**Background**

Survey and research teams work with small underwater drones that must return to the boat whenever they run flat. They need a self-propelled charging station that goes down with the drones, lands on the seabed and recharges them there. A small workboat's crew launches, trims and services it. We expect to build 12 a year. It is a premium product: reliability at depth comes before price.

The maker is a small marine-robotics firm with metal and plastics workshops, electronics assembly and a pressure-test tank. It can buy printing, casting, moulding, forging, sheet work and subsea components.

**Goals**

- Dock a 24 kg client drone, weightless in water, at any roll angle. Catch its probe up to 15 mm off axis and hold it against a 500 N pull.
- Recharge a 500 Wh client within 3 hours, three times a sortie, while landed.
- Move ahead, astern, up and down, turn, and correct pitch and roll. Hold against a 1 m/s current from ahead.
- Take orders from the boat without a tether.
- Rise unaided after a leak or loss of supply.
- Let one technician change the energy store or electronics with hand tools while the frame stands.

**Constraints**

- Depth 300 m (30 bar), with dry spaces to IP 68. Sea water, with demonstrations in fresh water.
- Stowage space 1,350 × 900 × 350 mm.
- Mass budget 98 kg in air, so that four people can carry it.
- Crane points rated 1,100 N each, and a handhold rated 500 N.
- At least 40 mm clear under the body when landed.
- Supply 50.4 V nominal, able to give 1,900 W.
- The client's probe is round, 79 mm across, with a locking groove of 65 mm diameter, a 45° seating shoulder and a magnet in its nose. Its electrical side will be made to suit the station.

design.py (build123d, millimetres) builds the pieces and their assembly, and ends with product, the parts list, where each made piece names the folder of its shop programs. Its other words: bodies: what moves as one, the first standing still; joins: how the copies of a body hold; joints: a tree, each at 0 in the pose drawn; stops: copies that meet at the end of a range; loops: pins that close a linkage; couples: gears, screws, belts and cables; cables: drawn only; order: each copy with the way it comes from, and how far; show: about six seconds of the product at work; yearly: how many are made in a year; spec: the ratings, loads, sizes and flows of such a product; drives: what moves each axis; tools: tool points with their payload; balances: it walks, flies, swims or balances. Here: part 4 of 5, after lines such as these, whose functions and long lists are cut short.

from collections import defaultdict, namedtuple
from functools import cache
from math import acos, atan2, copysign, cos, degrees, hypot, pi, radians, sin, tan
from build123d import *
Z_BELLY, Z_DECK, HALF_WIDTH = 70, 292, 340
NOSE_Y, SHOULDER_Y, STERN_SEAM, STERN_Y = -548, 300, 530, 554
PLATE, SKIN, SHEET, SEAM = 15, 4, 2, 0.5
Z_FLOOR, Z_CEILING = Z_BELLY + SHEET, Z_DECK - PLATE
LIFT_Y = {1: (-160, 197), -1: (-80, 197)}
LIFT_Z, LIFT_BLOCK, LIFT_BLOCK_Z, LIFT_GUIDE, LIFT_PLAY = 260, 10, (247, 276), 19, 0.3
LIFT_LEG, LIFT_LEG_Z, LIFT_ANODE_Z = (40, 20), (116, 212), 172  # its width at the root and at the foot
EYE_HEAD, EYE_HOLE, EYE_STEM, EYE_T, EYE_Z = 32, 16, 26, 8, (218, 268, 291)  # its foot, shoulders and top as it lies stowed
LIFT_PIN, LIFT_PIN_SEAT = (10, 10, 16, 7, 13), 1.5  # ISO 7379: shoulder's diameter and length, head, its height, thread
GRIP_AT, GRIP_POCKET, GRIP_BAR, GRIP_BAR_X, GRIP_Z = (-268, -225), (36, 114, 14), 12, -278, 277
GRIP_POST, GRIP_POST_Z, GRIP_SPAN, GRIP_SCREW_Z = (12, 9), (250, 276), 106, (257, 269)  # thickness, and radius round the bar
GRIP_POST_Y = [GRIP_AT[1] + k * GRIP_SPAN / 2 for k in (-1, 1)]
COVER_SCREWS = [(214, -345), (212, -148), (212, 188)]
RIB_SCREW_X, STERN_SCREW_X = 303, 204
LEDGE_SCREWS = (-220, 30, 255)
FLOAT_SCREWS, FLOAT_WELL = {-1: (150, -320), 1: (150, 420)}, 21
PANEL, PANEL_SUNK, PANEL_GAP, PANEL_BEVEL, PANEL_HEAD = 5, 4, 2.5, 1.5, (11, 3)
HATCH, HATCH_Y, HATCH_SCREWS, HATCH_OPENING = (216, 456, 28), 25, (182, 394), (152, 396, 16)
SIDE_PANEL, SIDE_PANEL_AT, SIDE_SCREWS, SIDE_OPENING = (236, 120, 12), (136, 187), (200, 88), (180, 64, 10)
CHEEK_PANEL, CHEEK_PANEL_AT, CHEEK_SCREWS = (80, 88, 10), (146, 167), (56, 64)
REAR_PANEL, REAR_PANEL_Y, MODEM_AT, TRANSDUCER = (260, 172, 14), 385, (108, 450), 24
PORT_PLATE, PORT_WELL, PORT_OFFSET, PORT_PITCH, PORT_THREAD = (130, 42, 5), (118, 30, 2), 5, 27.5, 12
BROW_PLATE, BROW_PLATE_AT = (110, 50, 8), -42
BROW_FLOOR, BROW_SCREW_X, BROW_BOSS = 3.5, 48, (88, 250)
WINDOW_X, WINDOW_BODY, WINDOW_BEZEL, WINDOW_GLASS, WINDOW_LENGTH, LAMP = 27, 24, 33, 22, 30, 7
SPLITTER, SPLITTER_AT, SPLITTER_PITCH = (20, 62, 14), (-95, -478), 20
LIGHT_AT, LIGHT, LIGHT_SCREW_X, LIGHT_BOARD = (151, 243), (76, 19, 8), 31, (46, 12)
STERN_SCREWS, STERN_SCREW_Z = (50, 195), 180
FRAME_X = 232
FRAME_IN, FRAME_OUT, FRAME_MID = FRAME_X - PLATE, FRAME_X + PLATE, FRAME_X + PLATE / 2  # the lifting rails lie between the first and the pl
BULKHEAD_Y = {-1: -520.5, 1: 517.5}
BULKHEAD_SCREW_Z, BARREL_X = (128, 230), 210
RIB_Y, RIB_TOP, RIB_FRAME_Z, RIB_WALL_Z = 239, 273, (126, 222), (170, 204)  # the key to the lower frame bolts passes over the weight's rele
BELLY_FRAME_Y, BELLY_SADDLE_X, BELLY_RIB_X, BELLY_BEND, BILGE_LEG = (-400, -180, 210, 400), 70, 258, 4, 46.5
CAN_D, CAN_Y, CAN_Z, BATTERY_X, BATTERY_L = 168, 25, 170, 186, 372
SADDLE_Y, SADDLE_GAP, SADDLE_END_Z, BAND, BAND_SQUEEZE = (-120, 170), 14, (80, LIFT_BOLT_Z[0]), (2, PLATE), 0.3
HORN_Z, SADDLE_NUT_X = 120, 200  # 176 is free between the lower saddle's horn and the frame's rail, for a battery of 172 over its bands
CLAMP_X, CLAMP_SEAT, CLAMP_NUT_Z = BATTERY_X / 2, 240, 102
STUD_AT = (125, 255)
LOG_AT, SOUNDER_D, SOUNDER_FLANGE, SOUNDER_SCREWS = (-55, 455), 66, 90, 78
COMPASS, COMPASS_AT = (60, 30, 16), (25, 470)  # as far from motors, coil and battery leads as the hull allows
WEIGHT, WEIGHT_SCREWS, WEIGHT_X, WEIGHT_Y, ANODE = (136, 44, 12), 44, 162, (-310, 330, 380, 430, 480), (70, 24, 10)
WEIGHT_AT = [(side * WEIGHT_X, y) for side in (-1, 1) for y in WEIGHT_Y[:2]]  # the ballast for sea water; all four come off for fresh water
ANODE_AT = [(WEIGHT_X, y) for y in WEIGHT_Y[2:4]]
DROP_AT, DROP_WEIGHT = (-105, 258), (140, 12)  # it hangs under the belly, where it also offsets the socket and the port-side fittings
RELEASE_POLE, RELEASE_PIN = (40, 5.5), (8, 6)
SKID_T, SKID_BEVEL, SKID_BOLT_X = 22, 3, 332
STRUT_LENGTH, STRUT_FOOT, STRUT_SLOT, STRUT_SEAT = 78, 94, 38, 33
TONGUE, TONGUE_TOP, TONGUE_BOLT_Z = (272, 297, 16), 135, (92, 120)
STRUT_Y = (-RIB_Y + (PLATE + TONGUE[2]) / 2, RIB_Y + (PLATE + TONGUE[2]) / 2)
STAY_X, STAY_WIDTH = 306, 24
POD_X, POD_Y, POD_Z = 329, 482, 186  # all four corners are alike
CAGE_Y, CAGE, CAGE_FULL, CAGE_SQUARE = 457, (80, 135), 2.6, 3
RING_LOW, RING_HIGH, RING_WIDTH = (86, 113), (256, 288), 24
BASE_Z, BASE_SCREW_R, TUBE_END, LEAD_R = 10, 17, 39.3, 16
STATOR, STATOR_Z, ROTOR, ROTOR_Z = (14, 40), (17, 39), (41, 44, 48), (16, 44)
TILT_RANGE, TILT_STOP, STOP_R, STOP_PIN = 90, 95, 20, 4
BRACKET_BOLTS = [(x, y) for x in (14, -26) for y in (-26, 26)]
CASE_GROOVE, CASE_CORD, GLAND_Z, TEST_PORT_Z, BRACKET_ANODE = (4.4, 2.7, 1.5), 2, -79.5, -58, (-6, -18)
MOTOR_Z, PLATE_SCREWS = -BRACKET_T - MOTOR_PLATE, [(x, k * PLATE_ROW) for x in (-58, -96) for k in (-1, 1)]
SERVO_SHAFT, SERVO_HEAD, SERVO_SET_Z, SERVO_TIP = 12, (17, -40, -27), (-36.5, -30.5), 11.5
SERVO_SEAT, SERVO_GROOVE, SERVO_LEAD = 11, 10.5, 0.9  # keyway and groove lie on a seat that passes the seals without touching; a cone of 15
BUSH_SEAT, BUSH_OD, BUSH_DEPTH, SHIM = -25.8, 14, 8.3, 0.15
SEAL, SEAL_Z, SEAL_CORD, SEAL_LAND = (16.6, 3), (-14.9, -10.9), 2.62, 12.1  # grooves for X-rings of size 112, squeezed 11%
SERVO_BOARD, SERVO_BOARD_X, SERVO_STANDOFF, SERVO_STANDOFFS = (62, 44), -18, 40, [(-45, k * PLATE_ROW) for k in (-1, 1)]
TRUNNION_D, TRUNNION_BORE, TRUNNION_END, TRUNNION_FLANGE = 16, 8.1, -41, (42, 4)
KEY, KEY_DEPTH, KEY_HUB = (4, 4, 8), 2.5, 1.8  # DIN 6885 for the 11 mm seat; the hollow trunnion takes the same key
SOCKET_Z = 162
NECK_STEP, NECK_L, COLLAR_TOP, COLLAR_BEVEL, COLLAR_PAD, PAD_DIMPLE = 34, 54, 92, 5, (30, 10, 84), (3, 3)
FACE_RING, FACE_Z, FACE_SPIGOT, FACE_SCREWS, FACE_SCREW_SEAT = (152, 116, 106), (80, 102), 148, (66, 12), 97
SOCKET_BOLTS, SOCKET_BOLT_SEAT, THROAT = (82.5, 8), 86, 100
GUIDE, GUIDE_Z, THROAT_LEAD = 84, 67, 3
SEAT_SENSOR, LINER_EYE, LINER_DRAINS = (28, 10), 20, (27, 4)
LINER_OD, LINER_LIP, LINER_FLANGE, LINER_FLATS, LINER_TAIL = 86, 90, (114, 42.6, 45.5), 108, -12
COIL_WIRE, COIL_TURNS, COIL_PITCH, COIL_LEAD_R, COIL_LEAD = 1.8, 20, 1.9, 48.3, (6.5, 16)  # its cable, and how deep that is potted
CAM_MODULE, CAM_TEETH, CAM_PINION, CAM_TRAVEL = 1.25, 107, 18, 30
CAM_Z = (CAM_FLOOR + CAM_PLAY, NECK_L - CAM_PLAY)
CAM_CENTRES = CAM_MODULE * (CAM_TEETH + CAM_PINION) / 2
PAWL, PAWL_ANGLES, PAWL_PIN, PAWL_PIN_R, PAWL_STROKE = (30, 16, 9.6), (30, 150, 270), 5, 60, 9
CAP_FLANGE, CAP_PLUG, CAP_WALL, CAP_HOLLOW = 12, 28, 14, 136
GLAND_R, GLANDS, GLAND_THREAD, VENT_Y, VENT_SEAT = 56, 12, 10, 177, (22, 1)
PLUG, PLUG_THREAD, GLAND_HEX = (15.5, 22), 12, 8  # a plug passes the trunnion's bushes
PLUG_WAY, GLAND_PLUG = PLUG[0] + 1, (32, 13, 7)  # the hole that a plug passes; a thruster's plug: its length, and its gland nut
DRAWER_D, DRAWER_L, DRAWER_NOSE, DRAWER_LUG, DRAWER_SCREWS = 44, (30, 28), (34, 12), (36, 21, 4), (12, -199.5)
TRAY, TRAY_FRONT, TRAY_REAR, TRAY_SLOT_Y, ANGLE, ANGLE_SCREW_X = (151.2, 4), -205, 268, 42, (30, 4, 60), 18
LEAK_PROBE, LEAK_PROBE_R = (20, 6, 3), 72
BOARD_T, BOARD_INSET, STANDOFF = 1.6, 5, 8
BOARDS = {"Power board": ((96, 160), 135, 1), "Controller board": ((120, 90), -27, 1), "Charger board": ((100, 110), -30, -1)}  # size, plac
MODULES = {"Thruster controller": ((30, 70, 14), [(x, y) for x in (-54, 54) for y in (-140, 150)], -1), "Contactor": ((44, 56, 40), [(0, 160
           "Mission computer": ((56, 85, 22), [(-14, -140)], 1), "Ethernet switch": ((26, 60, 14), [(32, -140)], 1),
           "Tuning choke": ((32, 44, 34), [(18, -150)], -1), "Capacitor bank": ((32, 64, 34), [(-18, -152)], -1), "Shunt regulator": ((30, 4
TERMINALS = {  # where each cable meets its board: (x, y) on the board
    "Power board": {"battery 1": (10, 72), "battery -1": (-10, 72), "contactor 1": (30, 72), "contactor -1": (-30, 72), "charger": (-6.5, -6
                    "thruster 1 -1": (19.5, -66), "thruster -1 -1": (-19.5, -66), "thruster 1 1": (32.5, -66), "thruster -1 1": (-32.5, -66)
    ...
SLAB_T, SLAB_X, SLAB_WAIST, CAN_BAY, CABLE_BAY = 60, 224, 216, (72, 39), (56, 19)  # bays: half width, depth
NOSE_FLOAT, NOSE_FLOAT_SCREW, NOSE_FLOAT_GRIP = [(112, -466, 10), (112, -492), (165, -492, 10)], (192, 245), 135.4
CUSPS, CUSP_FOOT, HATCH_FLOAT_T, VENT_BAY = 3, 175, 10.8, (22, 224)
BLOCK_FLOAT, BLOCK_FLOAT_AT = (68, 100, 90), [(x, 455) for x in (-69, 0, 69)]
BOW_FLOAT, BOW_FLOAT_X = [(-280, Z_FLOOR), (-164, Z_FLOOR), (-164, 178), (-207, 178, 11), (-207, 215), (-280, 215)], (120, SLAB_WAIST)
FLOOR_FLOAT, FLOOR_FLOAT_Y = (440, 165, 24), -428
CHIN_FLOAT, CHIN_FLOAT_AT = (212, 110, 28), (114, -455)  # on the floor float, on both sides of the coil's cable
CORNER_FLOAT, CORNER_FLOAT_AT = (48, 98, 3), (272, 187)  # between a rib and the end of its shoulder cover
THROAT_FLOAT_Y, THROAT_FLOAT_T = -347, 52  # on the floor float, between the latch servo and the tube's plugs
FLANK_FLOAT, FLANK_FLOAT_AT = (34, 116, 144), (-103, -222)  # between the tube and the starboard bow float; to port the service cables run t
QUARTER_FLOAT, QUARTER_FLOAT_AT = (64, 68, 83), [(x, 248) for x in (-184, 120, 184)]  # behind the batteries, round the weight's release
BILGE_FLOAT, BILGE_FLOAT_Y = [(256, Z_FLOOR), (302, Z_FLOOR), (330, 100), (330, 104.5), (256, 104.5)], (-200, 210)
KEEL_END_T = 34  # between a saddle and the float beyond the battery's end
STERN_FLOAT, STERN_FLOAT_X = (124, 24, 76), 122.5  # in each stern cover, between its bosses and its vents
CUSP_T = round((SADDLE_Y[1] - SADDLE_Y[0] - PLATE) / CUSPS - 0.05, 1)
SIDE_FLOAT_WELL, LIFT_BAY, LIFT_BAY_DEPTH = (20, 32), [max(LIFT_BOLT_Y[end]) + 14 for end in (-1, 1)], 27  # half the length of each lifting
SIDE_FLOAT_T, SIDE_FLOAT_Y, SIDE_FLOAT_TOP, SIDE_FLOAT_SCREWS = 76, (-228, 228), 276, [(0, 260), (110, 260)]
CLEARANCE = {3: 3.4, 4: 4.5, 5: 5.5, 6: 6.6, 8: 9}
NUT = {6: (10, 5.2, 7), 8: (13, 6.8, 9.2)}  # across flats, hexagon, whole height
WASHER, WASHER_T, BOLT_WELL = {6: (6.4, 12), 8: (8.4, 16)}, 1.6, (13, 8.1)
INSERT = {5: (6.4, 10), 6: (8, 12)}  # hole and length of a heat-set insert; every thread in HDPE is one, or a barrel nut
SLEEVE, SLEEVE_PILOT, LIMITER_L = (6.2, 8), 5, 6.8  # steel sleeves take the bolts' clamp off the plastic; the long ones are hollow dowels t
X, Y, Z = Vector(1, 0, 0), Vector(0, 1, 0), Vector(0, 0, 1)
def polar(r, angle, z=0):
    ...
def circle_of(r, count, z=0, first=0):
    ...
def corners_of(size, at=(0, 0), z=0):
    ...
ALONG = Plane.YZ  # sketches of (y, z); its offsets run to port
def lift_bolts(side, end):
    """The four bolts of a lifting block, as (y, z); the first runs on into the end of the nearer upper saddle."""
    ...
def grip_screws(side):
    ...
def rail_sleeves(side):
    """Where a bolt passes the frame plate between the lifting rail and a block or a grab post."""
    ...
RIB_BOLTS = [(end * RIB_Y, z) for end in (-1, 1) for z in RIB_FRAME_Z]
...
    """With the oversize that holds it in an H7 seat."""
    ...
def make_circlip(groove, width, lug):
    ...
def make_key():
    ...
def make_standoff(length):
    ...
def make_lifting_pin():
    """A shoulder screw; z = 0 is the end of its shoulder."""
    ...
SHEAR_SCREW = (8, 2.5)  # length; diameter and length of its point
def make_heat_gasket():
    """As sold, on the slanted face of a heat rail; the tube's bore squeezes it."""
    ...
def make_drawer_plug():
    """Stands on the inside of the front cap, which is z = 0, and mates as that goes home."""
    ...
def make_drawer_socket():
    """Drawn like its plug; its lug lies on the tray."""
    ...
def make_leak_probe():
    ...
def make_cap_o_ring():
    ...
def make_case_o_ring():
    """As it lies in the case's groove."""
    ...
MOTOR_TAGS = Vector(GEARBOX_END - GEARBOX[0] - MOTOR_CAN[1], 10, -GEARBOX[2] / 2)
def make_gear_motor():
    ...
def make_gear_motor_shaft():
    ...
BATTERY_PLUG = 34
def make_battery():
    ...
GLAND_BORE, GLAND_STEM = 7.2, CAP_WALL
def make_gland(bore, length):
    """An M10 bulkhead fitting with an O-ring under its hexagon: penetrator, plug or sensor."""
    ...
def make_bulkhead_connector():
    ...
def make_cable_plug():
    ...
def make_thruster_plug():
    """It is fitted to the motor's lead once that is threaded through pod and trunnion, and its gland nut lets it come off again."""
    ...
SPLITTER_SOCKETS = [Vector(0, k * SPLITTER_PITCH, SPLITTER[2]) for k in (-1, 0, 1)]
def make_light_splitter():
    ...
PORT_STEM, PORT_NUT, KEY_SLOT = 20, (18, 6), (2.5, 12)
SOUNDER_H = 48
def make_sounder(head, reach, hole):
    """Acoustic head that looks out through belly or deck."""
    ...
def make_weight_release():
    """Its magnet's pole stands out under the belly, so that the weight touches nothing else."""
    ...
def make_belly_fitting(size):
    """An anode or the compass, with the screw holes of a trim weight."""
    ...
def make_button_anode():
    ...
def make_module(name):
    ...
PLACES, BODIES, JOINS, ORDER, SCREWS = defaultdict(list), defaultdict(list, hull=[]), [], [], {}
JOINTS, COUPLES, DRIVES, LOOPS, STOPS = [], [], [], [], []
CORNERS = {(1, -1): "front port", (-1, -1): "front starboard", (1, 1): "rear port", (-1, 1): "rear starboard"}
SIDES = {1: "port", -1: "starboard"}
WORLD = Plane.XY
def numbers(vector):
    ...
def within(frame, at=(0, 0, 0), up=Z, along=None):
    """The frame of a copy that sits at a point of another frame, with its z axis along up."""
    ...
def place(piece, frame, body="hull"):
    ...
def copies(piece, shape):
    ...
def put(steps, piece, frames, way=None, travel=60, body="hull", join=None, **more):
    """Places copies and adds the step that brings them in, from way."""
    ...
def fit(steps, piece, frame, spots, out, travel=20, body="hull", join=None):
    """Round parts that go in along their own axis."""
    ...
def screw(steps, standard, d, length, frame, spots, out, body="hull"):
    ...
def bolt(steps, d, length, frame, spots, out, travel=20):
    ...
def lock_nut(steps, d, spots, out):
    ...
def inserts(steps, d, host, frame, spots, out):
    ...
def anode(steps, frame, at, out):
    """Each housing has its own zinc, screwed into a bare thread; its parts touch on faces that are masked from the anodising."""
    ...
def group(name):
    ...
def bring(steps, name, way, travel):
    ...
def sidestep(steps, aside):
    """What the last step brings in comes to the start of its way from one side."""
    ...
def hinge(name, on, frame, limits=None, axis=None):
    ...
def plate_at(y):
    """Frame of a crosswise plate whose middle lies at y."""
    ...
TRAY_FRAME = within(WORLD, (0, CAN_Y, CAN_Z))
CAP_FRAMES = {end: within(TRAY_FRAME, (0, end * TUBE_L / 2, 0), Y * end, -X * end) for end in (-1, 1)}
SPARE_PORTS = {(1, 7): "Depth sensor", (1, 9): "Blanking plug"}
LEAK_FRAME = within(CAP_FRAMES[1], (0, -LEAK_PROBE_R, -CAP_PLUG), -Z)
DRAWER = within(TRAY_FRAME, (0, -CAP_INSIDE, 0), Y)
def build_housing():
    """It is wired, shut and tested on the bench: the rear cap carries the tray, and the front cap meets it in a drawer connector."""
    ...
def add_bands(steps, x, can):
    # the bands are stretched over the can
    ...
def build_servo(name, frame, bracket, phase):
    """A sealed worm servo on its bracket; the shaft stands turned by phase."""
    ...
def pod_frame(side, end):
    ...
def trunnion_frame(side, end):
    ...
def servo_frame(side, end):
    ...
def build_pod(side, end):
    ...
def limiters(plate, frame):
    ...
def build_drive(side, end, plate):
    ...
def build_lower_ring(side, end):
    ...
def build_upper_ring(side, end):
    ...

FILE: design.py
LATCH_FRAME = within(WORLD, (CAM_CENTRES, BELLY_FRONT, SOCKET_Z), -Y)
SOCKET = within(WORLD, (0, BULKHEAD_FACE, SOCKET_Z), -Y)
BELLY = WORLD.offset(Z_BELLY)
SPLITTER_FRAME = within(WORLD, (*SPLITTER_AT, Z_FLOOR + FLOOR_FLOAT[2] + CHIN_FLOAT[2]))


def cusp_frames(side):
    return [within(WORLD, (0, CAN_Y + (CUSP_T + 0.05) * (k - 1) + side * CUSP_T / 2, 0), -Y * side, X * side) for k in range(CUSPS)]


def build_belly():
    for frame in cusp_frames(1) + cusp_frames(-1):
        put(ORDER, "Keel float", frame, -Z, 100)
    steps = group("belly")
    belly = put(steps, "Belly", BELLY)
    for side, end in CORNERS:
        y = SADDLE_Y[end > 0] + end * (PLATE + KEEL_END_T + SEAM) / 2
        put(steps, "Keel end float", within(WORLD, (0, y + side * KEEL_END_T / 2, 0), -Y * side, X * side), Z, 100, join=(belly, "glue"))
    put(steps, "Bow float", [ALONG.offset(x) for x in (BOW_FLOAT_X[0], -BOW_FLOAT_X[1])], Z, join=(belly, "glue"))
    put(steps, "Flank float", within(WORLD, (*FLANK_FLOAT_AT, Z_FLOOR + FLANK_FLOAT[2])), Z, 160, join=(belly, "glue"))
    for at in QUARTER_FLOAT_AT:
        put(steps, "Quarter float", within(WORLD, (*at, Z_FLOOR + QUARTER_FLOAT[2])), Z, 100, join=(belly, "glue"))
    top = Z_FLOOR + FLOOR_FLOAT[2]
    floor = put(steps, "Floor float", within(WORLD, (0, FLOOR_FLOAT_Y, top)), Z, join=(belly, "glue"))
    chins = put(steps, "Chin float", [within(WORLD, (side * CHIN_FLOAT_AT[0], CHIN_FLOAT_AT[1], top + CHIN_FLOAT[2])) for side in SIDES], Z, join=(floor, "glue"))
    put(steps, "Light splitter", SPLITTER_FRAME, Z, join=(chins[1], "glue"))
    put(steps, "Throat float", within(WORLD, (0, THROAT_FLOAT_Y, top), -Y), Z, 110, join=(floor, "glue"))
    for piece, spots in (("Trim weight", WEIGHT_AT), ("Anode", ANODE_AT), ("Compass", [COMPASS_AT])):
        put(steps, piece, [within(WORLD, (x, y, Z_FLOOR)) for x, y in spots], Z)
        screw(steps, "ISO7380", 5, 10, BELLY, [(x + k * WEIGHT_SCREWS / 2, y) for x, y in spots for k in (-1, 1)], -Z)
    put(steps, "Doppler log", within(WORLD, (*LOG_AT, Z_FLOOR)), Z)
    screw(steps, "ISO7380", 5, 10, BELLY, [(LOG_AT[0], LOG_AT[1] + k * SOUNDER_SCREWS / 2) for k in (-1, 1)], -Z)
    release = put(steps, "Weight release", within(WORLD, (*DROP_AT, Z_FLOOR)), Z)
    screw(steps, "ISO7380", 5, 10, BELLY, [(DROP_AT[0], DROP_AT[1] + k * SOUNDER_SCREWS / 2) for k in (-1, 1)], -Z)
    bring(ORDER, "belly", -Z, 160)
    fit(ORDER, "Large washer M5", BELLY, BELLY_SCREWS, -Z)
    screw(ORDER, "ISO7380", 5, 16, BELLY.offset(-1), BELLY_SCREWS, -Z)
    return belly, release


CLAMPS = [(side * CLAMP_X, y) for side in (-1, 1) for y in SADDLE_Y]


def build_frame():
    """Lower saddles and frame plates; gives the plate of each side."""
    for y, saddle in zip(SADDLE_Y, put(ORDER, "Lower saddle", [plate_at(y) for y in SADDLE_Y])):
        inserts(ORDER, 5, saddle, WORLD, [(side * BELLY_SADDLE_X, y, Z_FLOOR) for side in SIDES], -Z)
        for side in SIDES:
            inserts(ORDER, 6, saddle, WORLD, [(side * (FRAME_X - SLEEVE_PILOT), y, SADDLE_END_Z[0])], X * side)
    put(ORDER, "Barrel nut M8", [within(WORLD, (x, y, CLAMP_NUT_Z), -Y, Z) for x, y in CLAMPS], -Y, 30)
    plates = {}
    for side, name in SIDES.items():
        out = X * side
        steps = group(f"{name} frame")
        plate = plates[side] = put(steps, f"Frame plate {name}", ALONG.offset(side * FRAME_X))
        inserts(steps, 6, plate, WORLD, [(side * FRAME_OUT, y, z) for y, z in SIDE_FLOAT_INSERTS], out)
        inserts(steps, 5, plate, WORLD, [(side * FRAME_MID, y, Z_FLOOR) for y in BELLY_FRAME_Y], -Z)
        inserts(steps, 5, plate, WORLD, [(side * FRAME_MID, y, Z_CEILING) for y in LEDGE_SCREWS], Z)
        ribs = [(side * FRAME_X, y, z) for y, z in RIB_BOLTS]
        saddles = [(side * FRAME_OUT, y, SADDLE_END_Z[0]) for y in SADDLE_Y]
        for spots, way in ((ribs, -out), (saddles, out)):
            fit(steps, "Locating sleeve", WORLD, spots, way, 25, join=(plate, "press"))
        fit(steps, "Spacer sleeve", WORLD, [(side * FRAME_OUT, y, z) for y, z in rail_sleeves(side)], out, join=(plate, "press"))
        bring(ORDER, f"{name} frame", out, 100)
        bolt(ORDER, 6, 35, WORLD, saddles, out)
    return plates


def build_lifting_rail(side):
    """It goes in over the battery, and its legs are bolted to the ribs through the frame plate."""
    out, name = X * side, f"{SIDES[side]} lifting rail"
    steps = group(name)
    put(steps, f"Lifting rail {SIDES[side]}", ALONG.offset(side * FRAME_X))
    anode(steps, WORLD, (side * FRAME_IN, RIB_Y, LIFT_ANODE_Z), -out)
    bring(ORDER, name, Z, 200)
    for end in (-1, 1):
        steps, y = group(f"{CORNERS[side, end]} rib"), end * RIB_Y
        rib = put(steps, "Rib", within(WORLD, (0, y + side * PLATE / 2, 0), -Y * side, out))
        inserts(steps, 6, rib, WORLD, [(side * (FRAME_OUT + SLEEVE_PILOT), y, z) for z in RIB_FRAME_Z], -out)
        inserts(steps, 5, rib, WORLD, [(side * WALL_IN, y, z) for z in RIB_WALL_Z], out)
        inserts(steps, 5, rib, WORLD, [(side * BELLY_RIB_X, y, Z_FLOOR)], -Z)
        inserts(steps, 5, rib, WORLD, [(side * RIB_SCREW_X, y, RIB_TOP)], Z)
        bring(ORDER, f"{CORNERS[side, end]} rib", out, 60)
        screw(ORDER, "ISO10642", 6, 45, WORLD, [(side * FRAME_IN, y, z) for z in RIB_FRAME_Z], -out)
        sidestep(ORDER, Y * end * 30)


def build_grab_bar():
    """The shoulder cover drops over it and bears none of its load."""
    steps = group("grab bar")
    bar, = fit(steps, "Grab bar", WORLD, [(GRIP_BAR_X, GRIP_AT[1], GRIP_Z)], Y, GRIP_BAR_L)
    for end, y in zip((-1, 1), GRIP_POST_Y):
        put(steps, "Grab post", within(WORLD, (-FRAME_OUT, y - GRIP_POST[0] / 2, 0), Y, -X), Y * end, 20, join=(bar, "weld"))
    bring(ORDER, "grab bar", Z, 60)
    screw(ORDER, "ISO10642", 5, 40, WORLD, [(-FRAME_IN, y, z) for y, z in grip_screws(-1)], X)


def build_core():
    """Batteries and the electronics housing, clamped in the saddles."""
    bands = []
    for side in (-1, 1):
        steps = group(f"{SIDES[side]} battery")
        bands += add_bands(steps, side * BATTERY_X, put(steps, "Battery", within(WORLD, (side * BATTERY_X, CAN_Y, CAN_Z), Y)))
        ORDER.append({"put": [f"@{SIDES[side]} battery"], "path": [[0, 0, 4], [-side * 50, 0, 48], [0, 0, 160]]})
    for side in SIDES:
        build_lifting_rail(side)
    tube, steps = build_housing()
    bands += add_bands(steps, 0, tube)
    bring(ORDER, "housing", Z, 200)
    saddles = put(ORDER, "Upper saddle", [plate_at(y) for y in SADDLE_Y], Z, 120)
    put(ORDER, "Barrel nut M6", [within(WORLD, (side * SADDLE_NUT_X, y, SADDLE_END_Z[1]), -Y) for side in SIDES for y in SADDLE_Y], -Y, 30)
    JOINS.extend([band, saddles[k % 2], "clamp"] for k, band in enumerate(bands))
    bolt(ORDER, 8, 150, WORLD, [(x, y, CLAMP_SEAT) for x, y in CLAMPS], Z, 50)
    for side, end in CORNERS:
        build_lifting_eye(side, end)
    for side in (-1, 1):
        for frame in cusp_frames(side):
            put(ORDER, "Cusp float", frame, Z, 120)
        at = Vector(side * STUD_AT[0], CAN_Y, STUD_AT[1])
        fit(ORDER, "Float stud", WORLD, [at + Y * STUD_L / 2], Y, STUD_L)
        for end, y in zip((-1, 1), SADDLE_Y):
            lock_nut(ORDER, 6, [(at.X, y + end * PLATE / 2, at.Z)], Y * end)


STUD_L = 325

def build_lifting_eye(side, end):
    """Rated 1100 N, twice the vehicle's weight on two eyes; four bolts in two rows pass it from the block, over steel sleeves, to the lifting rail."""
    name, y, out = f"{CORNERS[side, end]} lifting eye", LIFT_Y[side][end > 0], X * side
    steps, frame = group(name), within(WORLD, (side * FRAME_OUT, y, LIFT_Z), out, Y * side)
    base = put(steps, f"Lifting block {'rear' if end > 0 else 'front'}", frame)
    eye = put(steps, "Lifting eye", frame.offset(LIFT_BLOCK + 0.25), out, 20, name)
    pin = put(steps, "Lifting pin", frame.offset(LIFT_BLOCK - LIFT_PIN_SEAT), out, 30)
    bring(ORDER, name, out, 30)
    saddle, *rail = [(side * (FRAME_OUT + LIFT_BLOCK), *at) for at in lift_bolts(side, end)]
    screw(ORDER, "ISO4762", 6, 40, WORLD, rail, out)
    screw(ORDER, "ISO4762", 6, 65, WORLD, [saddle], out)
    JOINTS.append({"name": name, "type": "slide", "on": "hull", "moves": name, "at": numbers(frame.offset(LIFT_BLOCK + EYE_T / 2).origin), "axis": numbers(Z), "range": [0, EYE_TRAVEL], "holds_by": "hand"})
    STOPS.extend([{"joint": name, "at": 0, "between": [eye, base]}, {"joint": name, "at": EYE_TRAVEL, "between": [eye, pin]}])


def build_bulkheads():
    """Gives the front one."""
    steps, face = group("front bulkhead"), plate_at(BULKHEAD_Y[-1])
    front = put(steps, "Front bulkhead", face)
    inserts(steps, 6, front, SOCKET, circle_of(*SOCKET_BOLTS, first=22.5), Z)
    inserts(steps, 5, front, face, [p for side in SIDES for p in corners_of(CHEEK_SCREWS, (side * CHEEK_PANEL_AT[0], CHEEK_PANEL_AT[1]), PLATE)], Z)
    inserts(steps, 6, front, face, [(side * NOSE_FLOAT_SCREW[0], NOSE_FLOAT_SCREW[1]) for side in SIDES], -Z)
    steps, face = group("stern bulkhead"), plate_at(BULKHEAD_Y[1])
    stern = put(steps, "Stern bulkhead", face)
    inserts(steps, 5, stern, face, [(side * x, STERN_SCREW_Z) for side in SIDES for x in STERN_SCREWS], -Z)
    inserts(steps, 5, stern, face, [(side * STERN_SCREW_X, Z_CEILING, PLATE / 2) for side in SIDES], Y)
    for end, name in ((-1, "front bulkhead"), (1, "stern bulkhead")):
        bring(ORDER, name, Z, 230)
        put(ORDER, "Barrel nut M6", [within(WORLD, (side * BARREL_X, BULKHEAD_Y[end], z), Y * end) for side in SIDES for z in BULKHEAD_SCREW_Z], Y * end, 30)
        for side in SIDES:
            bolt(ORDER, 6, 40, WORLD, [(side * (FRAME_OUT - BOLT_WELL[1]), BULKHEAD_Y[end], z) for z in BULKHEAD_SCREW_Z], X * side)
    return front


def build_skid(side, belly):
    """The struts' bolts go in from the hull's ends, so that they come out without disturbing the foam between them."""
    frames = [within(WORLD, (0, y, 0), along=X * side) for y in STRUT_Y]
    put(ORDER, "Strut", frames, -Z, 80)
    for end in (-1, 1):
        spots = [Vector(side * TONGUE_X, end * RIB_Y, z) for z in TONGUE_BOLT_Z]
        faces = {-1: -PLATE / 2, 1: PLATE / 2 + TONGUE[2]}
        bolt(ORDER, 8, 45, WORLD, [p + Y * faces[end] for p in spots], Y * end)
        lock_nut(ORDER, 8, [p + Y * faces[-end] for p in spots], -Y * end)
    put(ORDER, "Bilge float", within(WORLD, (0, sum(BILGE_FLOAT_Y) / 2, 0), along=X * side), Vector(0.6 * side, 0, 0.8), 80, join=(belly, "glue"))
    put(ORDER, "Skid stay", within(WORLD, (side * STAY_X, -CAGE_Y, 0)), -Z)
    put(ORDER, f"Skid {SIDES[side]}", WORLD, -Z)
    put(ORDER, "Lock nut M8", [within(WORLD, (side * SKID_BOLT_X, y, STRUT_SEAT)) for y in STRUT_Y], X * side, 40)
    bolt(ORDER, 8, 35, WORLD, [(side * SKID_BOLT_X, y, 11.6) for y in STRUT_Y], -Z)
    bolt(ORDER, 6, 100, WORLD, [(side * STAY_X, -CAGE_Y, BOLT_WELL[1])], -Z)
    fit(ORDER, "Lock nut M6", WORLD, [(side * STAY_X, -CAGE_Y, RING_LOW[1] - 15)], Z)


def panel_frame(side, end):
    return within(WORLD, (side * (HALF_WIDTH - PANEL_SUNK), end * SIDE_PANEL_AT[0], SIDE_PANEL_AT[1]), X * side, Y * side)


PORT_FRAME = within(panel_frame(1, -1), (PORT_OFFSET, 0, PANEL - PORT_SUNK))
PORT_FITTINGS = ("Service connector", "Service connector", "Key switch", "Service connector")  # charge, data, key and console
PORT_PLUG_Z = PORT_SUNK - PANEL - PORT_NUT[1]
PORT_SEAT, PANEL_SEAT = PORT_PLATE[2] - PORT_WELL[2], PANEL - PANEL_HEAD[1]


def build_side(side):
    out = X * side
    put(ORDER, f"Side float {SIDES[side]}", ALONG.offset(side * FRAME_OUT), out, 100)
    put(ORDER, "Corner float", [within(WORLD, (side * FRAME_OUT, end * CORNER_FLOAT_AT[0], CORNER_FLOAT_AT[1]), out) for end in (-1, 1)], out, 100)
    seats = [Vector(side * (FRAME_OUT + SIDE_FLOAT_T - SIDE_FLOAT_WELL[1]), y, z) for y, z in SIDE_FLOAT_INSERTS]
    fit(ORDER, "Large washer M6", WORLD, seats, out, 40)
    screw(ORDER, "ISO4762", 6, 60, WORLD, [p + out * 1.6 for p in seats], out)
    steps = group(f"{SIDES[side]} wall")
    wall = put(steps, "Side wall", within(WORLD, (side * WALL_IN, 0, 0), out, Y * side))
    for end in (-1, 1):
        inserts(steps, 5, wall, panel_frame(side, end), corners_of(SIDE_SCREWS), Z)
    bring(ORDER, f"{SIDES[side]} wall", out, 60)
    screw(ORDER, "ISO10642", 5, 30, WORLD, [(side * (HALF_WIDTH - PANEL_SUNK), end * RIB_Y, z) for end in (-1, 1) for z in RIB_WALL_Z], out)
    for end in (-1, 1):
        frame = panel_frame(side, end)
        if (side, end) == (1, -1):
            steps = group("service panel")
            put(steps, "Service panel", frame)
            put(steps, "Port plate", PORT_FRAME, out)
            for x, piece in zip(PORTS, PORT_FITTINGS):
                fit(steps, piece, PORT_FRAME, [(x, 0, PORT_SEAT)], Z, 30)
            fit(steps, "Connector nut", PORT_FRAME, [(x, 0, PORT_SUNK - PANEL) for x in PORTS], -Z)
            fit(steps, "Cable plug", PORT_FRAME, [(x, 0, PORT_PLUG_Z) for x in PORTS], -Z)  # each lead has a plug at both ends, so a fitting is changed without it
            bring(ORDER, "service panel", out, 40)
        else:
            put(ORDER, "Side panel", frame, out)
        screw(ORDER, "ISO7380", 5, 12, frame, corners_of(SIDE_SCREWS, z=PANEL_SEAT), Z)


WINDOW_FRAME = within(BROW, (0, BROW_PLATE_AT, BROW_SEAT))
WINDOW_SEAT = BROW_PLATE[2] - 2


def light_frame(side):
    return within(NOSE, (side * LIGHT_AT[0], LIGHT_AT[1], -LIGHT[2]))


def build_nose():
    steps = group("brow")
    put(steps, "Brow", WORLD)
    plate = put(steps, "Brow plate", WINDOW_FRAME, BROW.z_dir)
    screw(steps, "ISO4762", 3, 8, WINDOW_FRAME, [(side * BROW_SCREW_X, 0, -BROW_FLOOR) for side in SIDES], -Z)
    for side, piece in ((-1, "Optical modem"), (1, "Camera")):
        frame = within(WINDOW_FRAME, (side * WINDOW_X, 0, WINDOW_SEAT))
        steps.append({"put": [place(piece, frame), place(f"{piece} window", frame)], "from": numbers(BROW.z_dir), "travel": 50})
    put(steps, "Status lamp", WINDOW_FRAME, -BROW.z_dir, 20, join=(plate, "glue"))  # from behind, with its plug trailing
    bring(ORDER, "brow", Z, 100)
    screw(ORDER, "TAPPING", 4.8, 32, WORLD, [(side * BROW_BOSS[0], BELLY_FRONT, BROW_BOSS[1]) for side in SIDES], Y)
    put(ORDER, "Nose float", WORLD, path=[numbers(Y * 77.5), numbers(Z * 100)])
    seats = [Vector(side * NOSE_FLOAT_SCREW[0], BELLY_FRONT + NOSE_FLOAT_GRIP, NOSE_FLOAT_SCREW[1]) for side in SIDES]
    fit(ORDER, "Large washer M6", WORLD, seats, Y)
    screw(ORDER, "ISO4762", 6, 150, WORLD, [p + Y * WASHER_T for p in seats], Y)
    for side, name in SIDES.items():
        steps = group(f"{name} light")
        lens = put(steps, "Light lens", light_frame(side))
        put(steps, "Light board", light_frame(side), Y, 20, join=(lens, "glue"))  # it is potted in clear resin with its lead, whose plug passes cheek and bulkhead
        put(ORDER, f"Cheek {name}", WORLD, -Y, 200)
        frame = within(NOSE, (side * CHEEK_PANEL_AT[0], CHEEK_PANEL_AT[1], -PANEL_SUNK))
        put(ORDER, "Cheek panel", frame, -Y)
        screw(ORDER, "ISO7380", 5, 30, frame, corners_of(CHEEK_SCREWS, z=PANEL_SEAT), Z)
        bring(ORDER, f"{name} light", -Y, 30)
        screw(ORDER, "TAPPING", 2.9, 13, light_frame(side), [(k * LIGHT_SCREW_X, 0, LIGHT[2] - 3) for k in (-1, 1)], Z)


def build_latch_servo(bulkhead):
    limiters(bulkhead, LATCH_FRAME)
    steps, rotor, motor = build_servo("latch", LATCH_FRAME, "Latch bracket", 180 / CAM_PINION)
    pinion = put(steps, "Latch pinion", rotor, -Y, body="latch servo")
    fit(steps, "Shear screw", rotor, [(SERVO_SEAT / 2 - KEY_DEPTH + SHEAR_SCREW[0], 0, LATCH_SET_Z)], X, body="latch servo")
    screw(steps, "ISO4762", 6, 10, rotor, [Z * LATCH_TEETH_Z[1]], Z, "latch servo")
    bring(ORDER, "latch servo", Y, 80)
    bolt(ORDER, 6, 20, LATCH_FRAME, [(x, y, PLATE - BOLT_WELL[1]) for x, y in BRACKET_BOLTS], Z)
    DRIVES.append({"joint": "latch", "by": motor, "rated": 17, "peak": 20, "speed": 10})
    return pinion


def build_socket(pinion):
    steps = group("coil cartridge")
    liner = put(steps, "Liner", SOCKET)
    coil = put(steps, "Coil", within(SOCKET, COIL_PLANE.origin, along=COIL_PLANE.x_dir), Y, join=(liner, "glue"))
    put(steps, "Ferrite", [within(SOCKET, plane.origin, along=plane.x_dir) for plane in FERRITE_PLANES], Y, join=(coil, "glue"))
    shell = put(steps, "Coil shell", SOCKET, Y, join=(liner, "glue"))
    resin = put(steps, "Coil potting", SOCKET, join=(liner, "glue"), in_place="poured")
    JOINS.append([resin, shell, "glue"])
    put(steps, "Seat sensor", SOCKET, Y, 20, join=(liner, "glue"))
    put(ORDER, "Neck", SOCKET, -Y, 80)
    bring(ORDER, "coil cartridge", -Y, 80)
    cam = put(ORDER, "Cam ring", SOCKET, -Y, body="latch")
    hinge("latch", "hull", SOCKET, [0, CAM_TRAVEL], Y)
    COUPLES.append({"follows": "latch servo", "drive": "latch", "ratio": CAM_TEETH / CAM_PINION, "between": [pinion, cam]})
    for k, angle in enumerate(PAWL_ANGLES, 1):
        name, frame = f"pawl {k}", within(SOCKET, polar(GUIDE / 2, angle, NECK_L + 0.2), along=polar(1, angle))
        steps = group(name)
        pawl = put(steps, "Pawl", frame, body=name)
        pin, = fit(steps, "Cam pin", frame, [(PAWL_PIN_R - GUIDE / 2, 0, PAWL[2] - 16)], Z, body=name, join=(pawl, "press"))
        bring(ORDER, name, -Y, 30)
        JOINTS.append({"name": name, "type": "slide", "on": "hull", "moves": name, "at": numbers(frame.origin), "axis": numbers(-frame.x_dir), "range": [0, PAWL_STROKE]})
        opened, shut = (SOCKET.from_local_coords(p + Z * CAM_Z[1]) for p in cam_slot(angle))
        LOOPS.append({"between": ["latch", name], "type": "slot", "at": numbers(opened), "axis": numbers(-Y), "along": numbers((shut - opened).normalized())})
    put(ORDER, "Collar", SOCKET, -Y)
    screw(ORDER, "ISO4762", 6, 100, SOCKET, circle_of(*SOCKET_BOLTS, SOCKET_BOLT_SEAT, 22.5), Z)
    put(ORDER, "Face ring", SOCKET, -Y)
    screw(ORDER, "ISO4762", 4, 25, SOCKET, circle_of(*FACE_SCREWS, FACE_SCREW_SEAT), Z)


def port_of(end, side, row):
    """The connector on one side of a cap, counted from the top."""
    return (2 - row) % GLANDS if side * end < 0 else 3 + row


THRUSTER_PORTS, RELEASE_PORT = {(side, end): port_of(end, side, 3) for side, end in CORNERS}, 10


def plug_cables():
    fit(ORDER, "Cable plug", SPLITTER_FRAME, SPLITTER_SOCKETS, Z, 15)
    sidestep(ORDER, Y * 160)
    for end, frame in CAP_FRAMES.items():
        thrusters = [THRUSTER_PORTS[side, end] for side in SIDES]
        plugs = [place("Thruster plug" if k in thrusters else "Cable plug", within(frame, at + Z * (CAP_FLANGE + GLAND_HEX))) for k, at in enumerate(GLAND_SPOTS) if (end, k) not in SPARE_PORTS]
        ORDER.append({"put": plugs, "from": numbers(frame.z_dir), "travel": 15})


MODEM_FRAME = within(WORLD, (*MODEM_AT, Z_CEILING), -Z)


def build_top():
    steps, under = group("deck"), WORLD.offset(Z_CEILING - SLAB_T)
    deck = put(steps, "Deck", WORLD.offset(Z_CEILING))
    inserts(steps, 5, deck, WORLD, corners_of(HATCH_SCREWS, (0, HATCH_Y), Z_DECK - PANEL_SUNK) + [(side * x, y, Z_DECK - SKIN) for side in SIDES for x, y in COVER_SCREWS], Z)
    inserts(steps, 5, deck, WORLD.offset(Z_CEILING), MODEM_SCREWS + [(side * x, y) for side in SIDES for x, y in FLOAT_SCREWS.values()], -Z)
    put(steps, "Acoustic modem", MODEM_FRAME, -Z)
    screw(steps, "ISO7380", 5, 20, WORLD.offset(Z_CEILING - 10), MODEM_SCREWS, -Z)
    for end, piece in ((-1, "Fore float"), (1, "Aft float")):
        slab = put(steps, piece, under, -Z)
        seats = [Vector(side * FLOAT_SCREWS[end][0], FLOAT_SCREWS[end][1], FLOAT_WELL) for side in SIDES]
        fit(steps, "Large washer M5", under, seats, -Z, 30)
        screw(steps, "ISO4762", 5, 50, under, [p - Z for p in seats], -Z)
    put(steps, "Block float", [within(under, at) for at in BLOCK_FLOAT_AT], -Z, join=(slab, "glue"))
    bring(ORDER, "deck", Z, 180)
    screw(ORDER, "ISO10642", 5, 25, WORLD, [(side * FRAME_MID, y, Z_DECK - SKIN) for side in SIDES for y in LEDGE_SCREWS], Z)
    for side, name in SIDES.items():
        put(ORDER, f"Middle shoulder {name}", WORLD, Z, 240)
        for part in ("Front", "Rear"):
            put(ORDER, f"{part} shoulder {name}", WORLD, Z, 240)
        screw(ORDER, "ISO10642", 5, 14, WORLD, [(side * x, y, Z_DECK) for x, y in COVER_SCREWS], Z)
        screw(ORDER, "ISO10642", 5, 25, WORLD, [(side * STERN_SCREW_X, BULKHEAD_Y[1], Z_DECK)], Z)
        screw(ORDER, "ISO7380", 5, 25, WORLD, [(side * RIB_SCREW_X, end * RIB_Y, Z_DECK - 8) for end in (-1, 1)], Z)
        steps = group(f"{name} stern cover")
        cover = put(steps, f"Stern cover {name}", WORLD)
        put(steps, "Stern float", within(WORLD, (side * STERN_FLOAT_X, STERN_Y - SKIN - STERN_FLOAT[1] / 2, STERN_SCREW_Z + STERN_FLOAT[2] / 2)), -Y, join=(cover, "glue"))
        bring(ORDER, f"{name} stern cover", Y, 60)
        screw(ORDER, "ISO7380", 5, 30, WORLD, [(side * x, BULKHEAD_Y[1] + PLATE / 2 + 17, STERN_SCREW_Z) for x in STERN_SCREWS], Y)
    put(ORDER, "Hatch float", within(WORLD, (0, HATCH_Y, Z_CEILING)), Z)
    frame = within(WORLD, (0, HATCH_Y, Z_DECK - PANEL_SUNK))
    put(ORDER, "Hatch", frame, Z)
    screw(ORDER, "ISO7380", 5, 12, frame, corners_of(HATCH_SCREWS, z=PANEL_SEAT), Z)


frame_plates = build_frame()
build_core()
for corner in CORNERS:
    build_drive(*corner, frame_plates[corner[0]])
    build_lower_ring(*corner)
front_bulkhead = build_bulkheads()
latch_pinion = build_latch_servo(front_bulkhead)
belly_sheet, weight_release = build_belly()
for side in SIDES:
    build_skid(side, belly_sheet)
build_grab_bar()
for corner in CORNERS:
    build_pod(*corner)
    build_upper_ring(*corner)
for side in SIDES:
    build_side(side)
build_nose()
build_socket(latch_pinion)
plug_cables()
build_top()
put(ORDER, "Drop weight", within(WORLD, (*DROP_AT, Z_FLOOR - RELEASE_POLE[1] - DROP_WEIGHT[1])), -Z, 20, join=(weight_release, "magnet"))


# ================================================================ cables
CABLES = []
BEND = 3.3  # radius of a cable's bends, in diameters
GLAND_L, ENTRY = 20, 3.5


def cable(d, *way):
    """Straight runs joined by bends; a body's name among the points says which body carries those that follow."""
    body, points = "hull", []
    for item in way:
        if isinstance(item, str):
            body = item
        else:
            points.append((body, Vector(item)))
    runs = [(b - a).normalized() for (_, a), (_, b) in zip(points, points[1:])]
    through = []
    for (body, at), before, after in zip(points, [runs[0], *runs], [*runs, runs[-1]]):
        reach = BEND * d * tan(radians(before.get_angle(after)) / 2)
        for spot, heading in ((at - before * reach, before), (at + after * reach, after)):
            if not through or (spot - Vector(through[-1][1])).length > 1:
                through.append([body, numbers(spot), numbers(heading)])
    CABLES.append({"d": d, "finish": "black rubber", "through": through})


def terminal(board, name, lead=16):
    """The last run of a cable into its terminal, from the board's edge."""
    (x, y), (_, along, up) = TERMINALS[board][name], BOARDS[board]
    at = TRAY_FRAME.from_local_coords((x * up, along + y, min(up, 0) * TRAY[1] + up * (STANDOFF + BOARD_T + ENTRY)))
    return [at + Y * copysign(lead, y), at]


def upright(name, board="Power board", rise=0):
    """The mouth of a connector that stands on a board, or a point over it."""
    return terminal(board, name)[1] + Z * (3 + rise)


def arch(name, y, rise):
    """The last run of a cable that climbs to a height at y, and comes down into a connector that stands on the power board."""
    top = upright(name, rise=rise)
    return [Vector(top.X, y, top.Z), top, upright(name)]


def outside(end, k, lead=20, plug=PLUG[1]):
    """The last run of a cable through the water into its plug on a cap."""
    return [CAP_FRAMES[end].from_local_coords(GLAND_SPOTS[k] + Z * (CAP_FLANGE + GLAND_HEX + plug + z)) for z in (lead, 0)]


def on_ring(end, k, depth, r=GLAND_R):
    """A point in the tube, at a depth behind the inner face of a cap, on the radius through one of its connectors."""
    return CAP_FRAMES[end].from_local_coords(GLAND_SPOTS[k] * (r / GLAND_R) + Z * (CAP_FLANGE - CAP_WALL - depth))


def from_rear(k, depth):
    return [on_ring(1, k, 0), on_ring(1, k, depth)]


def from_front(d, k, r=GLAND_R):
    """Wires a connector of the front cap to the drawer plug, and gives the first run of the lead that goes on from the drawer socket."""
    plug, socket = DRAWER_L[0] - 12, sum(DRAWER_L) - 14
    cable(d, on_ring(-1, k, 0), on_ring(-1, k, plug), on_ring(-1, k, plug, DRAWER_D / 2))
    return [on_ring(-1, k, socket, DRAWER_D / 2), on_ring(-1, k, socket, r)]


def through_front(d, k, depth):
    return [*from_front(d, k), on_ring(-1, k, depth)]


def module_face(name, k, toward, x=0):
    (_, length, height), spots, up = MODULES[name]
    return TRAY_FRAME.from_local_coords((spots[k][0] + x, spots[k][1] + toward * length / 2, min(up, 0) * TRAY[1] + up * 0.75 * height))


def servo_lead(frame):
    """Wires a servo's motor to its board, and gives the run from that board out through the case's penetrator."""
    edge = SERVO_BOARD_X - SERVO_BOARD[0] / 2 + 3
    for k in (-1, 1):
        tag = Vector(MOTOR_TAGS.X - 3, k * MOTOR_TAGS.Y, MOTOR_TAGS.Z + MOTOR_Z - 1.4)
        cable(2, *map(frame.from_local_coords, ((edge, tag.Y, GLAND_Z - 1), (tag.X, tag.Y, GLAND_Z - 1), tag)))
    return [frame.from_local_coords((x, 0, GLAND_Z)) for x in (edge - 3, CASE_END - GLAND_L - 22)]


SLOT_Y = CAN_Y + TRAY_SLOT_Y


def wire_corner(side, end):
    pod, esc, k = pod_frame(side, end), side + 1 + (end > 0), THRUSTER_PORTS[side, end]
    inboard, face = Vector(side * 125, end * POD_Y, POD_Z), module_face("Thruster controller", esc, end)
    cable(5, f"{CORNERS[side, end]} tilt", *map(pod.from_local_coords, ((LEAD_R, 0, STATOR_Z[0]), (LEAD_R, 0, 0))), trunnion_frame(side, end).from_local_coords((0, 0, TRUNNION_END)),
          "hull", inboard, inboard - Y * end * 70, *outside(end, k, 16, GLAND_PLUG[0]))
    cable(4, *(from_front(4, k) if end < 0 else [on_ring(1, k, 0)]), face)
    (board, out), k = servo_lead(servo_frame(side, end)), port_of(end, side, 2)
    mouth, plug = outside(end, k, 35)
    cable(5, board, out, (side * 112, out.Y, out.Z + 10), (side * 104, mouth.Y + end * 8, mouth.Z), mouth, plug)
    cable(3, *(through_front(3, k, 172) if end < 0 else from_rear(k, 222)), *terminal("Controller board", f"servo {side} {end}", 14))
    top, *down = arch(f"thruster {side} {end}", SLOT_Y - 5, 32)
    face = module_face("Thruster controller", esc, -end)
    under = [(side * 60, SLOT_Y - 36, 138), (side * 60, -30, 140)] if end < 0 else []
    cable(4.5, face, face - Y * end * 22, *reversed(under), (top.X, top.Y, 136 if end < 0 else 146), top, *down)


def wire_nose():
    for side in SIDES:
        back, k = WINDOW_FRAME.from_local_coords((side * WINDOW_X, 0, WINDOW_SEAT - WINDOW_LENGTH)), port_of(-1, side, 0)
        low, (mouth, plug) = back - BROW.z_dir * 55, outside(-1, k)
        cable(5, back, low, (mouth.X, -345, low.Z), mouth, plug)
        face = module_face("Mission computer", 0, -1, side * 14)
        cable(3, *from_front(3, k, 44), face - Y * 14, face)
    fore, middle, aft = ([SPLITTER_FRAME.from_local_coords(at + Z * (PLUG[1] + z)) for z in (48, 0)] for at in SPLITTER_SOCKETS)
    for side, (over, plug) in ((1, fore), (-1, middle)):
        feed = Vector(side * LIGHT_AT[0], NOSE_Y + LIGHT[2], LIGHT_AT[1])
        cable(3, feed, feed + Y * 40, (feed.X, feed.Y + 40, over.Z), over, plug)
    lamp, k = WINDOW_FRAME.origin, port_of(-1, -1, 1)
    cable(3, lamp, lamp - BROW.z_dir * 30, (0, -500, 224), (-70, -492, 220), aft[0] - Z * 10, aft[1])
    trunk = SPLITTER_FRAME.from_local_coords((0, SPLITTER[1] / 2, SPLITTER[2] / 2))
    cable(4, trunk, trunk + Y * 60, *outside(-1, k, 30))
    cable(3, *through_front(3, k, 168), *terminal("Controller board", "lights", 12))
    (board, out), k = servo_lead(LATCH_FRAME), port_of(-1, -1, 4)
    mouth, plug = outside(-1, k)
    cable(5, board, out, (out.X, -360, mouth.Z), mouth, plug)
    cable(3, *through_front(3, k, 155), *terminal("Charger board", "latch", 14))
    coil, k = SOCKET.from_local_coords((0, -COIL_LEAD_R, COIL_LEAD[1])), port_of(-1, -1, 5)
    cable(COIL_LEAD[0], coil, coil + Y * 170, *[p - Z * 1.5 for p in outside(-1, k)])
    cable(4, *through_front(4, k, 150), *terminal("Charger board", "coil"))
    sensor = SOCKET.from_local_coords((0, -SEAT_SENSOR[0] / 2, LINER_TAIL - SEAT_SENSOR[1] + 3))
    cable(3, sensor, (0, sensor.Y, coil.Z + 5), coil + Vector(0, 170, 5), *[p + Z * 3.5 for p in outside(-1, k)])
    socket = DRAWER.from_local_coords((0, 16, sum(DRAWER_L)))
    cable(2, socket, socket + Y * 100, *terminal("Charger board", "seat", 12))


def wire_ports():
    charge, data, key, console = (PORT_FRAME.from_local_coords((x, 0, PORT_PLUG_Z - PLUG[1])) for x in PORTS)
    k = port_of(-1, 1, 5)
    mouth, plug = outside(-1, k, 45)
    cable(4, key, key - X * 15, (293, -150, 174), (290, -198, 178), (240, -198, 184), (110, -198, 184), (89, -240, 100), (89, mouth.Y, 100), mouth, plug)
    cable(3, *through_front(3, k, 265), (42, SLOT_Y + 4, 128), *arch("key", SLOT_Y + 4, 22))
    coil = module_face("Contactor", 0, -1, 12)
    cable(3, coil, coil - Y * 24, (48, SLOT_Y + 4, coil.Z), (48, SLOT_Y + 4, 201), *arch("pull-in", 0, 15)[1:])
    k = port_of(-1, 1, 4)
    mouth, plug = outside(-1, k)
    cable(5, charge, (104, charge.Y, charge.Z), (98, -240, 115), (94, mouth.Y, 115), mouth, plug)
    top, *down = arch("charge port", SLOT_Y + 4, 38)
    cable(4, *through_front(4, k, 260), (top.X, top.Y, 126), top, *down)
    face, k = module_face("Ethernet switch", 0, -1), port_of(-1, 1, 1)
    mouth, plug = outside(-1, k)
    cable(5, data, data - X * 24, (280, -186, 197), (98, -186, 203), (98, mouth.Y, mouth.Z), mouth, plug)
    cable(3, *from_front(3, k, 48), face - Y * 16, face)
    cable(3, console, console - X * 22, (288, -135, 203), (286, -194, 204), (104, -194, 209), (103, mouth.Y - 4, mouth.Z + 4), mouth + Z * 4, plug + Z * 4)

def wire_stern():
    for side in SIDES:
        pack, k = Vector(side * BATTERY_X, CAN_Y + BATTERY_L / 2 + BATTERY_PLUG, CAN_Z), port_of(1, side, 1)
        mouth, plug = outside(1, k, 26)
        cable(7, pack, pack + Y * 30, (side * 112, 310, 206), (side * 112, mouth.Y, 206), mouth, plug)
        cable(6, *from_rear(k, 12), *terminal("Power board", f"battery {side}"))
        stud = module_face("Contactor", 0, 1, side * 12)
        lead, plug = terminal("Power board", f"contactor {side}", 14)
        cable(6, stud, stud + Y * 20, (side * 43, 276, stud.Z), (side * 43, 276, lead.Z), lead, plug)
    log, modem = Vector(LOG_AT[0], LOG_AT[1] - SOUNDER_D / 2, Z_FLOOR + SOUNDER_H - 10), MODEM_FRAME.from_local_coords((14, 0, SOUNDER_H))
    compass = Vector(COMPASS_AT[0], COMPASS_AT[1] - COMPASS[1] / 2, Z_FLOOR + COMPASS[2] / 2)
    for name, k, way in (("log", port_of(1, -1, 0), [log, log - Y * 36, (-14.5, log.Y - 36, 196)]), ("modem", port_of(1, 1, 0), [modem, modem - Z * 24, (modem.X, 395, 205), (40, 392, 205)])):
        cable(5, *way, *outside(1, k, 22))
        cable(3, *from_rear(k, 212), *terminal("Controller board", name, 14))
    cable(5, compass, compass - Y * 40, *outside(1, 8, 22))
    lead, plug = terminal("Controller board", "compass", 24)
    cable(3, *from_rear(8, 205), (lead.X, SLOT_Y - 7, 120), (lead.X, SLOT_Y - 7, lead.Z), plug)
    release, (mouth, plug) = Vector(DROP_AT[0], DROP_AT[1] + 15, Z_FLOOR + SOUNDER_H), outside(1, RELEASE_PORT, 24)
    cable(4, release, release + Z * 26, (-90, mouth.Y, 140), mouth, plug)
    top = upright("release", "Controller board", 20)
    cable(3, *from_rear(RELEASE_PORT, 190), (top.X, SLOT_Y + 2, 132), (top.X, SLOT_Y + 2, top.Z), top, upright("release", "Controller board"))
    sensor, plug = on_ring(1, 7, 0), terminal("Controller board", "depth")[1]
    cable(3, sensor, (sensor.X, 110, sensor.Z), (plug.X, SLOT_Y - 7, sensor.Z), (plug.X, SLOT_Y - 7, plug.Z), plug)


def wire_tray():
    top, *down = arch("charger", SLOT_Y - 2, 32)
    socket = terminal("Charger board", "supply")[1]
    cable(4, socket, (top.X, top.Y, socket.Z), top, *down)
    cable(5, upright("logic"), upright("logic", rise=42), upright("supply", "Controller board", 42), upright("supply", "Controller board"))
    cable(3, upright("currents"), upright("currents", rise=28), upright("currents", "Controller board", 28), upright("currents", "Controller board"))
    (top, *down), face = arch("regulator", SLOT_Y + 2, 40), module_face("Shunt regulator", 0, -1, TERMINALS["Power board"]["regulator"][0])
    cable(4, face, (top.X, top.Y, face.Z), top, *down)
    probe, plug = LEAK_FRAME.from_local_coords(Z * LEAK_PROBE[2]), terminal("Controller board", "leak")[1]
    cable(2, probe, probe - Y * 15, (0, 230, 108), (0, 110, 108), (-26, SLOT_Y - 7, 110), (-26, SLOT_Y - 7, plug.Z), plug)
    for name, piece in (("computer", "Mission computer"), ("switch", "Ethernet switch")):
        face = module_face(piece, 0, 1, 8 if name == "computer" else -8)
        cable(4, face, face + Y * 10, *terminal("Controller board", name, 12))
    computer, switch = module_face("Mission computer", 0, 1, 20), module_face("Ethernet switch", 0, 1, 8)
    cable(3, computer, computer + Y * 14, (switch.X, computer.Y + 14, computer.Z + 4), switch)
    for d, name, piece, x in ((4, "choke", "Tuning choke", 0), (3, "bank", "Capacitor bank", 10)):
        face = module_face(piece, 0, 1, x)
        cable(d, face, face + Y * 10, *terminal("Charger board", name))


for corner in CORNERS:
    wire_corner(*corner)
wire_nose()
wire_ports()
wire_stern()
wire_tray()

if __name__ == "__main__":
    assembly = Compound(children=[
        *copies("Lower saddle", make_lower_saddle()),  # Lower saddle
        *copies("Barrel nut M8", make_barrel_nut(8, 12)),  # Barrel nut M8
        *copies("End cap", make_end_cap()),  # End cap
        *copies("Cap O-ring", make_cap_o_ring()),  # Cap O-ring
        *copies("Penetrator", make_gland(GLAND_BORE, GLAND_L)),  # Penetrator
        *copies("Bulkhead connector", make_bulkhead_connector()),  # Bulkhead connector
        *copies("Cable plug", make_cable_plug()),  # Cable plug
        *copies("Thruster plug", make_thruster_plug()),  # Thruster plug
        *copies("Light splitter", make_light_splitter()),  # Light splitter
        *copies("Drawer plug", make_drawer_plug()),  # Drawer plug
        *copies("Drawer socket", make_drawer_socket()),  # Drawer socket
        *copies("Housing anode", make_button_anode()),  # Housing anode
        *copies("Depth sensor", make_gland(0, 14)),  # Depth sensor
        *copies("Vent plug", make_gland(0, 22)),  # Vent plug
        *copies("Blanking plug", make_gland(0, 10)),  # Blanking plug
        *copies("Tray angle", make_tray_angle()),  # Tray angle
        *copies("Tray", make_tray()),  # Tray
        *copies("Heat rail", make_heat_rail()),  # Heat rail
        *copies("Heat gasket", make_heat_gasket()),  # Heat gasket
        *copies("Thruster controller", make_module("Thruster controller")),  # Thruster controller
        *copies("Contactor", make_module("Contactor")),  # Contactor
        *copies("Mission computer", make_module("Mission computer")),  # Mission computer
        *copies("Ethernet switch", make_module("Ethernet switch")),  # Ethernet switch
        *copies("Tuning choke", make_module("Tuning choke")),  # Tuning choke
        *copies("Capacitor bank", make_module("Capacitor bank")),  # Capacitor bank
        *copies("Shunt regulator", make_module("Shunt regulator")),  # Shunt regulator
        *copies("Standoff", make_standoff(STANDOFF)),  # Standoff
        *copies("Power board", make_tray_board("Power board")),  # Power board
        *copies("Controller board", make_tray_board("Controller board")),  # Controller board
        *copies("Charger board", make_tray_board("Charger board")),  # Charger board
        *copies("Tube", make_tube()),  # Tube
        *copies("Leak probe", make_leak_probe()),  # Leak probe
        *copies("Clamp band", make_ring(CAN_D, CAN_D + 2 * BAND[0], -BAND[1] / 2, BAND[1] / 2)),  # Clamp band
        *copies("Battery", make_battery()),  # Battery
        *copies("Upper saddle", make_upper_saddle()),  # Upper saddle
        *copies("Washer M8", make_ring(*WASHER[8], 0, WASHER_T)),  # Washer M8
        *copies("Cusp float", make_cusp_float()),  # Cusp float
        *copies("Float stud", make_rod(6, -STUD_L, 0)),  # Float stud
        *copies("Washer M6", make_ring(*WASHER[6], 0, WASHER_T)),  # Washer M6
        *copies("Lock nut M6", make_nut(6, *NUT[6])),  # Lock nut M6
        *copies("Frame plate port", make_frame_plate(1)),  # Frame plate port
        *copies("Rib", make_rib()),  # Rib
        *copies("Locating sleeve", make_ring(*SLEEVE, -PLATE - SLEEVE_PILOT, 0)),  # Locating sleeve
        *copies("Spacer sleeve", make_ring(*SLEEVE, -PLATE, 0)),  # Spacer sleeve
        *copies("Lifting rail port", make_lifting_rail(1)),  # Lifting rail port
        *copies("Lifting rail starboard", make_lifting_rail(-1)),  # Lifting rail starboard
        *copies("Compression limiter", make_ring(*SLEEVE, 0, LIMITER_L)),  # Compression limiter
        *copies("Lifting block front", make_lifting_block(-1)),  # Lifting block front
        *copies("Lifting block rear", make_lifting_block(1)),  # Lifting block rear
        *copies("Lifting eye", make_lifting_eye()),  # Lifting eye
        *copies("Lifting pin", make_lifting_pin()),  # Lifting pin
        *copies("Lock nut M8", make_nut(8, *NUT[8])),  # Lock nut M8
        *copies("Frame plate starboard", make_frame_plate(-1)),  # Frame plate starboard
        *copies("Gear motor", make_gear_motor()),  # Gear motor
        *copies("Gear motor shaft", make_gear_motor_shaft()),  # Gear motor shaft
        *copies("Encoder magnet", make_rod(6, 0, 2.5)),  # Encoder magnet
        *copies("Servo shaft", make_servo_shaft()),  # Servo shaft
        *copies("Motor plate", make_motor_plate()),  # Motor plate
        *copies("Servo standoff", make_standoff(SERVO_STANDOFF)),  # Servo standoff
        *copies("Servo case", make_servo_case()),  # Servo case
        *copies("Case O-ring", make_case_o_ring()),  # Case O-ring
        *copies("Corner bracket", make_bracket(True)),  # Corner bracket
        *copies("Rotary seal", make_ring(SEAL[0] - 2 * SEAL_CORD, SEAL[0], -SEAL_CORD / 2, SEAL_CORD / 2)),  # Rotary seal
        *copies("Servo bush", make_bush(SERVO_SHAFT, BUSH_OD, 9, 20)),  # Servo bush
        *copies("Trunnion bush", make_bush(16, 18, 12, 24)),  # Trunnion bush
        *copies("Servo board", make_servo_board()),  # Servo board
        *copies("Shim", make_ring(SERVO_SEAT, 17, 0, SHIM)),  # Shim
        *copies("Key", make_key()),  # Key
        *copies("Tilt pinion", make_tilt_pinion()),  # Tilt pinion
        *copies("Pinion circlip", make_circlip(SERVO_GROOVE, 1.8, 3.3)),  # Pinion circlip
        *copies("Tilt wheel", make_tilt_wheel()),  # Tilt wheel
        *copies("Stop pin", make_rod(STOP_PIN, 0, 12)),  # Stop pin
        *copies("Lower ring left", make_lower_ring(1, -1)),  # Lower ring left
        *copies("Insert M6", make_ring(6, INSERT[6][0], -INSERT[6][1], 0)),  # Insert M6
        *copies("Lower ring right", make_lower_ring(-1, -1)),  # Lower ring right
        *copies("Lower ring rear port", make_lower_ring(-1, 1)),  # Lower ring rear port
        *copies("Lower ring rear starboard", make_lower_ring(1, 1)),  # Lower ring rear starboard
        *copies("Front bulkhead", make_front_bulkhead()),  # Front bulkhead
        *copies("Barrel nut M6", make_barrel_nut(6, 10)),  # Barrel nut M6
        *copies("Stern bulkhead", make_stern_bulkhead()),  # Stern bulkhead
        *copies("Keel float", make_keel_float(CUSP_T)),  # Keel float
        *copies("Keel end float", make_keel_float(KEEL_END_T)),  # Keel end float
        *copies("Belly", make_belly()),  # Belly
        *copies("Bow float", make_bow_float()),  # Bow float
        *copies("Floor float", make_block_float(FLOOR_FLOAT)),  # Floor float
        *copies("Chin float", make_block_float(CHIN_FLOAT)),  # Chin float
        *copies("Throat float", make_throat_float()),  # Throat float
        *copies("Corner float", make_corner_float()),  # Corner float
        *copies("Flank float", make_bored_float(FLANK_FLOAT, FLANK_FLOAT_AT[1])),  # Flank float
        *copies("Quarter float", make_bored_float(QUARTER_FLOAT, QUARTER_FLOAT_AT[0][1])),  # Quarter float
        *copies("Bilge float", make_bilge_float()),  # Bilge float
        *copies("Stern float", make_block_float(STERN_FLOAT)),  # Stern float
        *copies("Trim weight", make_trim_weight()),  # Trim weight
        *copies("Drop weight", make_drop_weight()),  # Drop weight
        *copies("Weight release", make_weight_release()),  # Weight release
        *copies("Anode", make_belly_fitting(ANODE)),  # Anode
        *copies("Compass", make_belly_fitting(COMPASS)),  # Compass
        *copies("Doppler log", make_sounder(SOUNDER_D, SHEET, 5)),  # Doppler log
        *copies("Acoustic modem", make_sounder(TRANSDUCER, PLATE + 1, CLEARANCE[5])),  # Acoustic modem
        *copies("Strut", make_strut()),  # Strut
        *copies("Skid stay", make_stay()),  # Skid stay
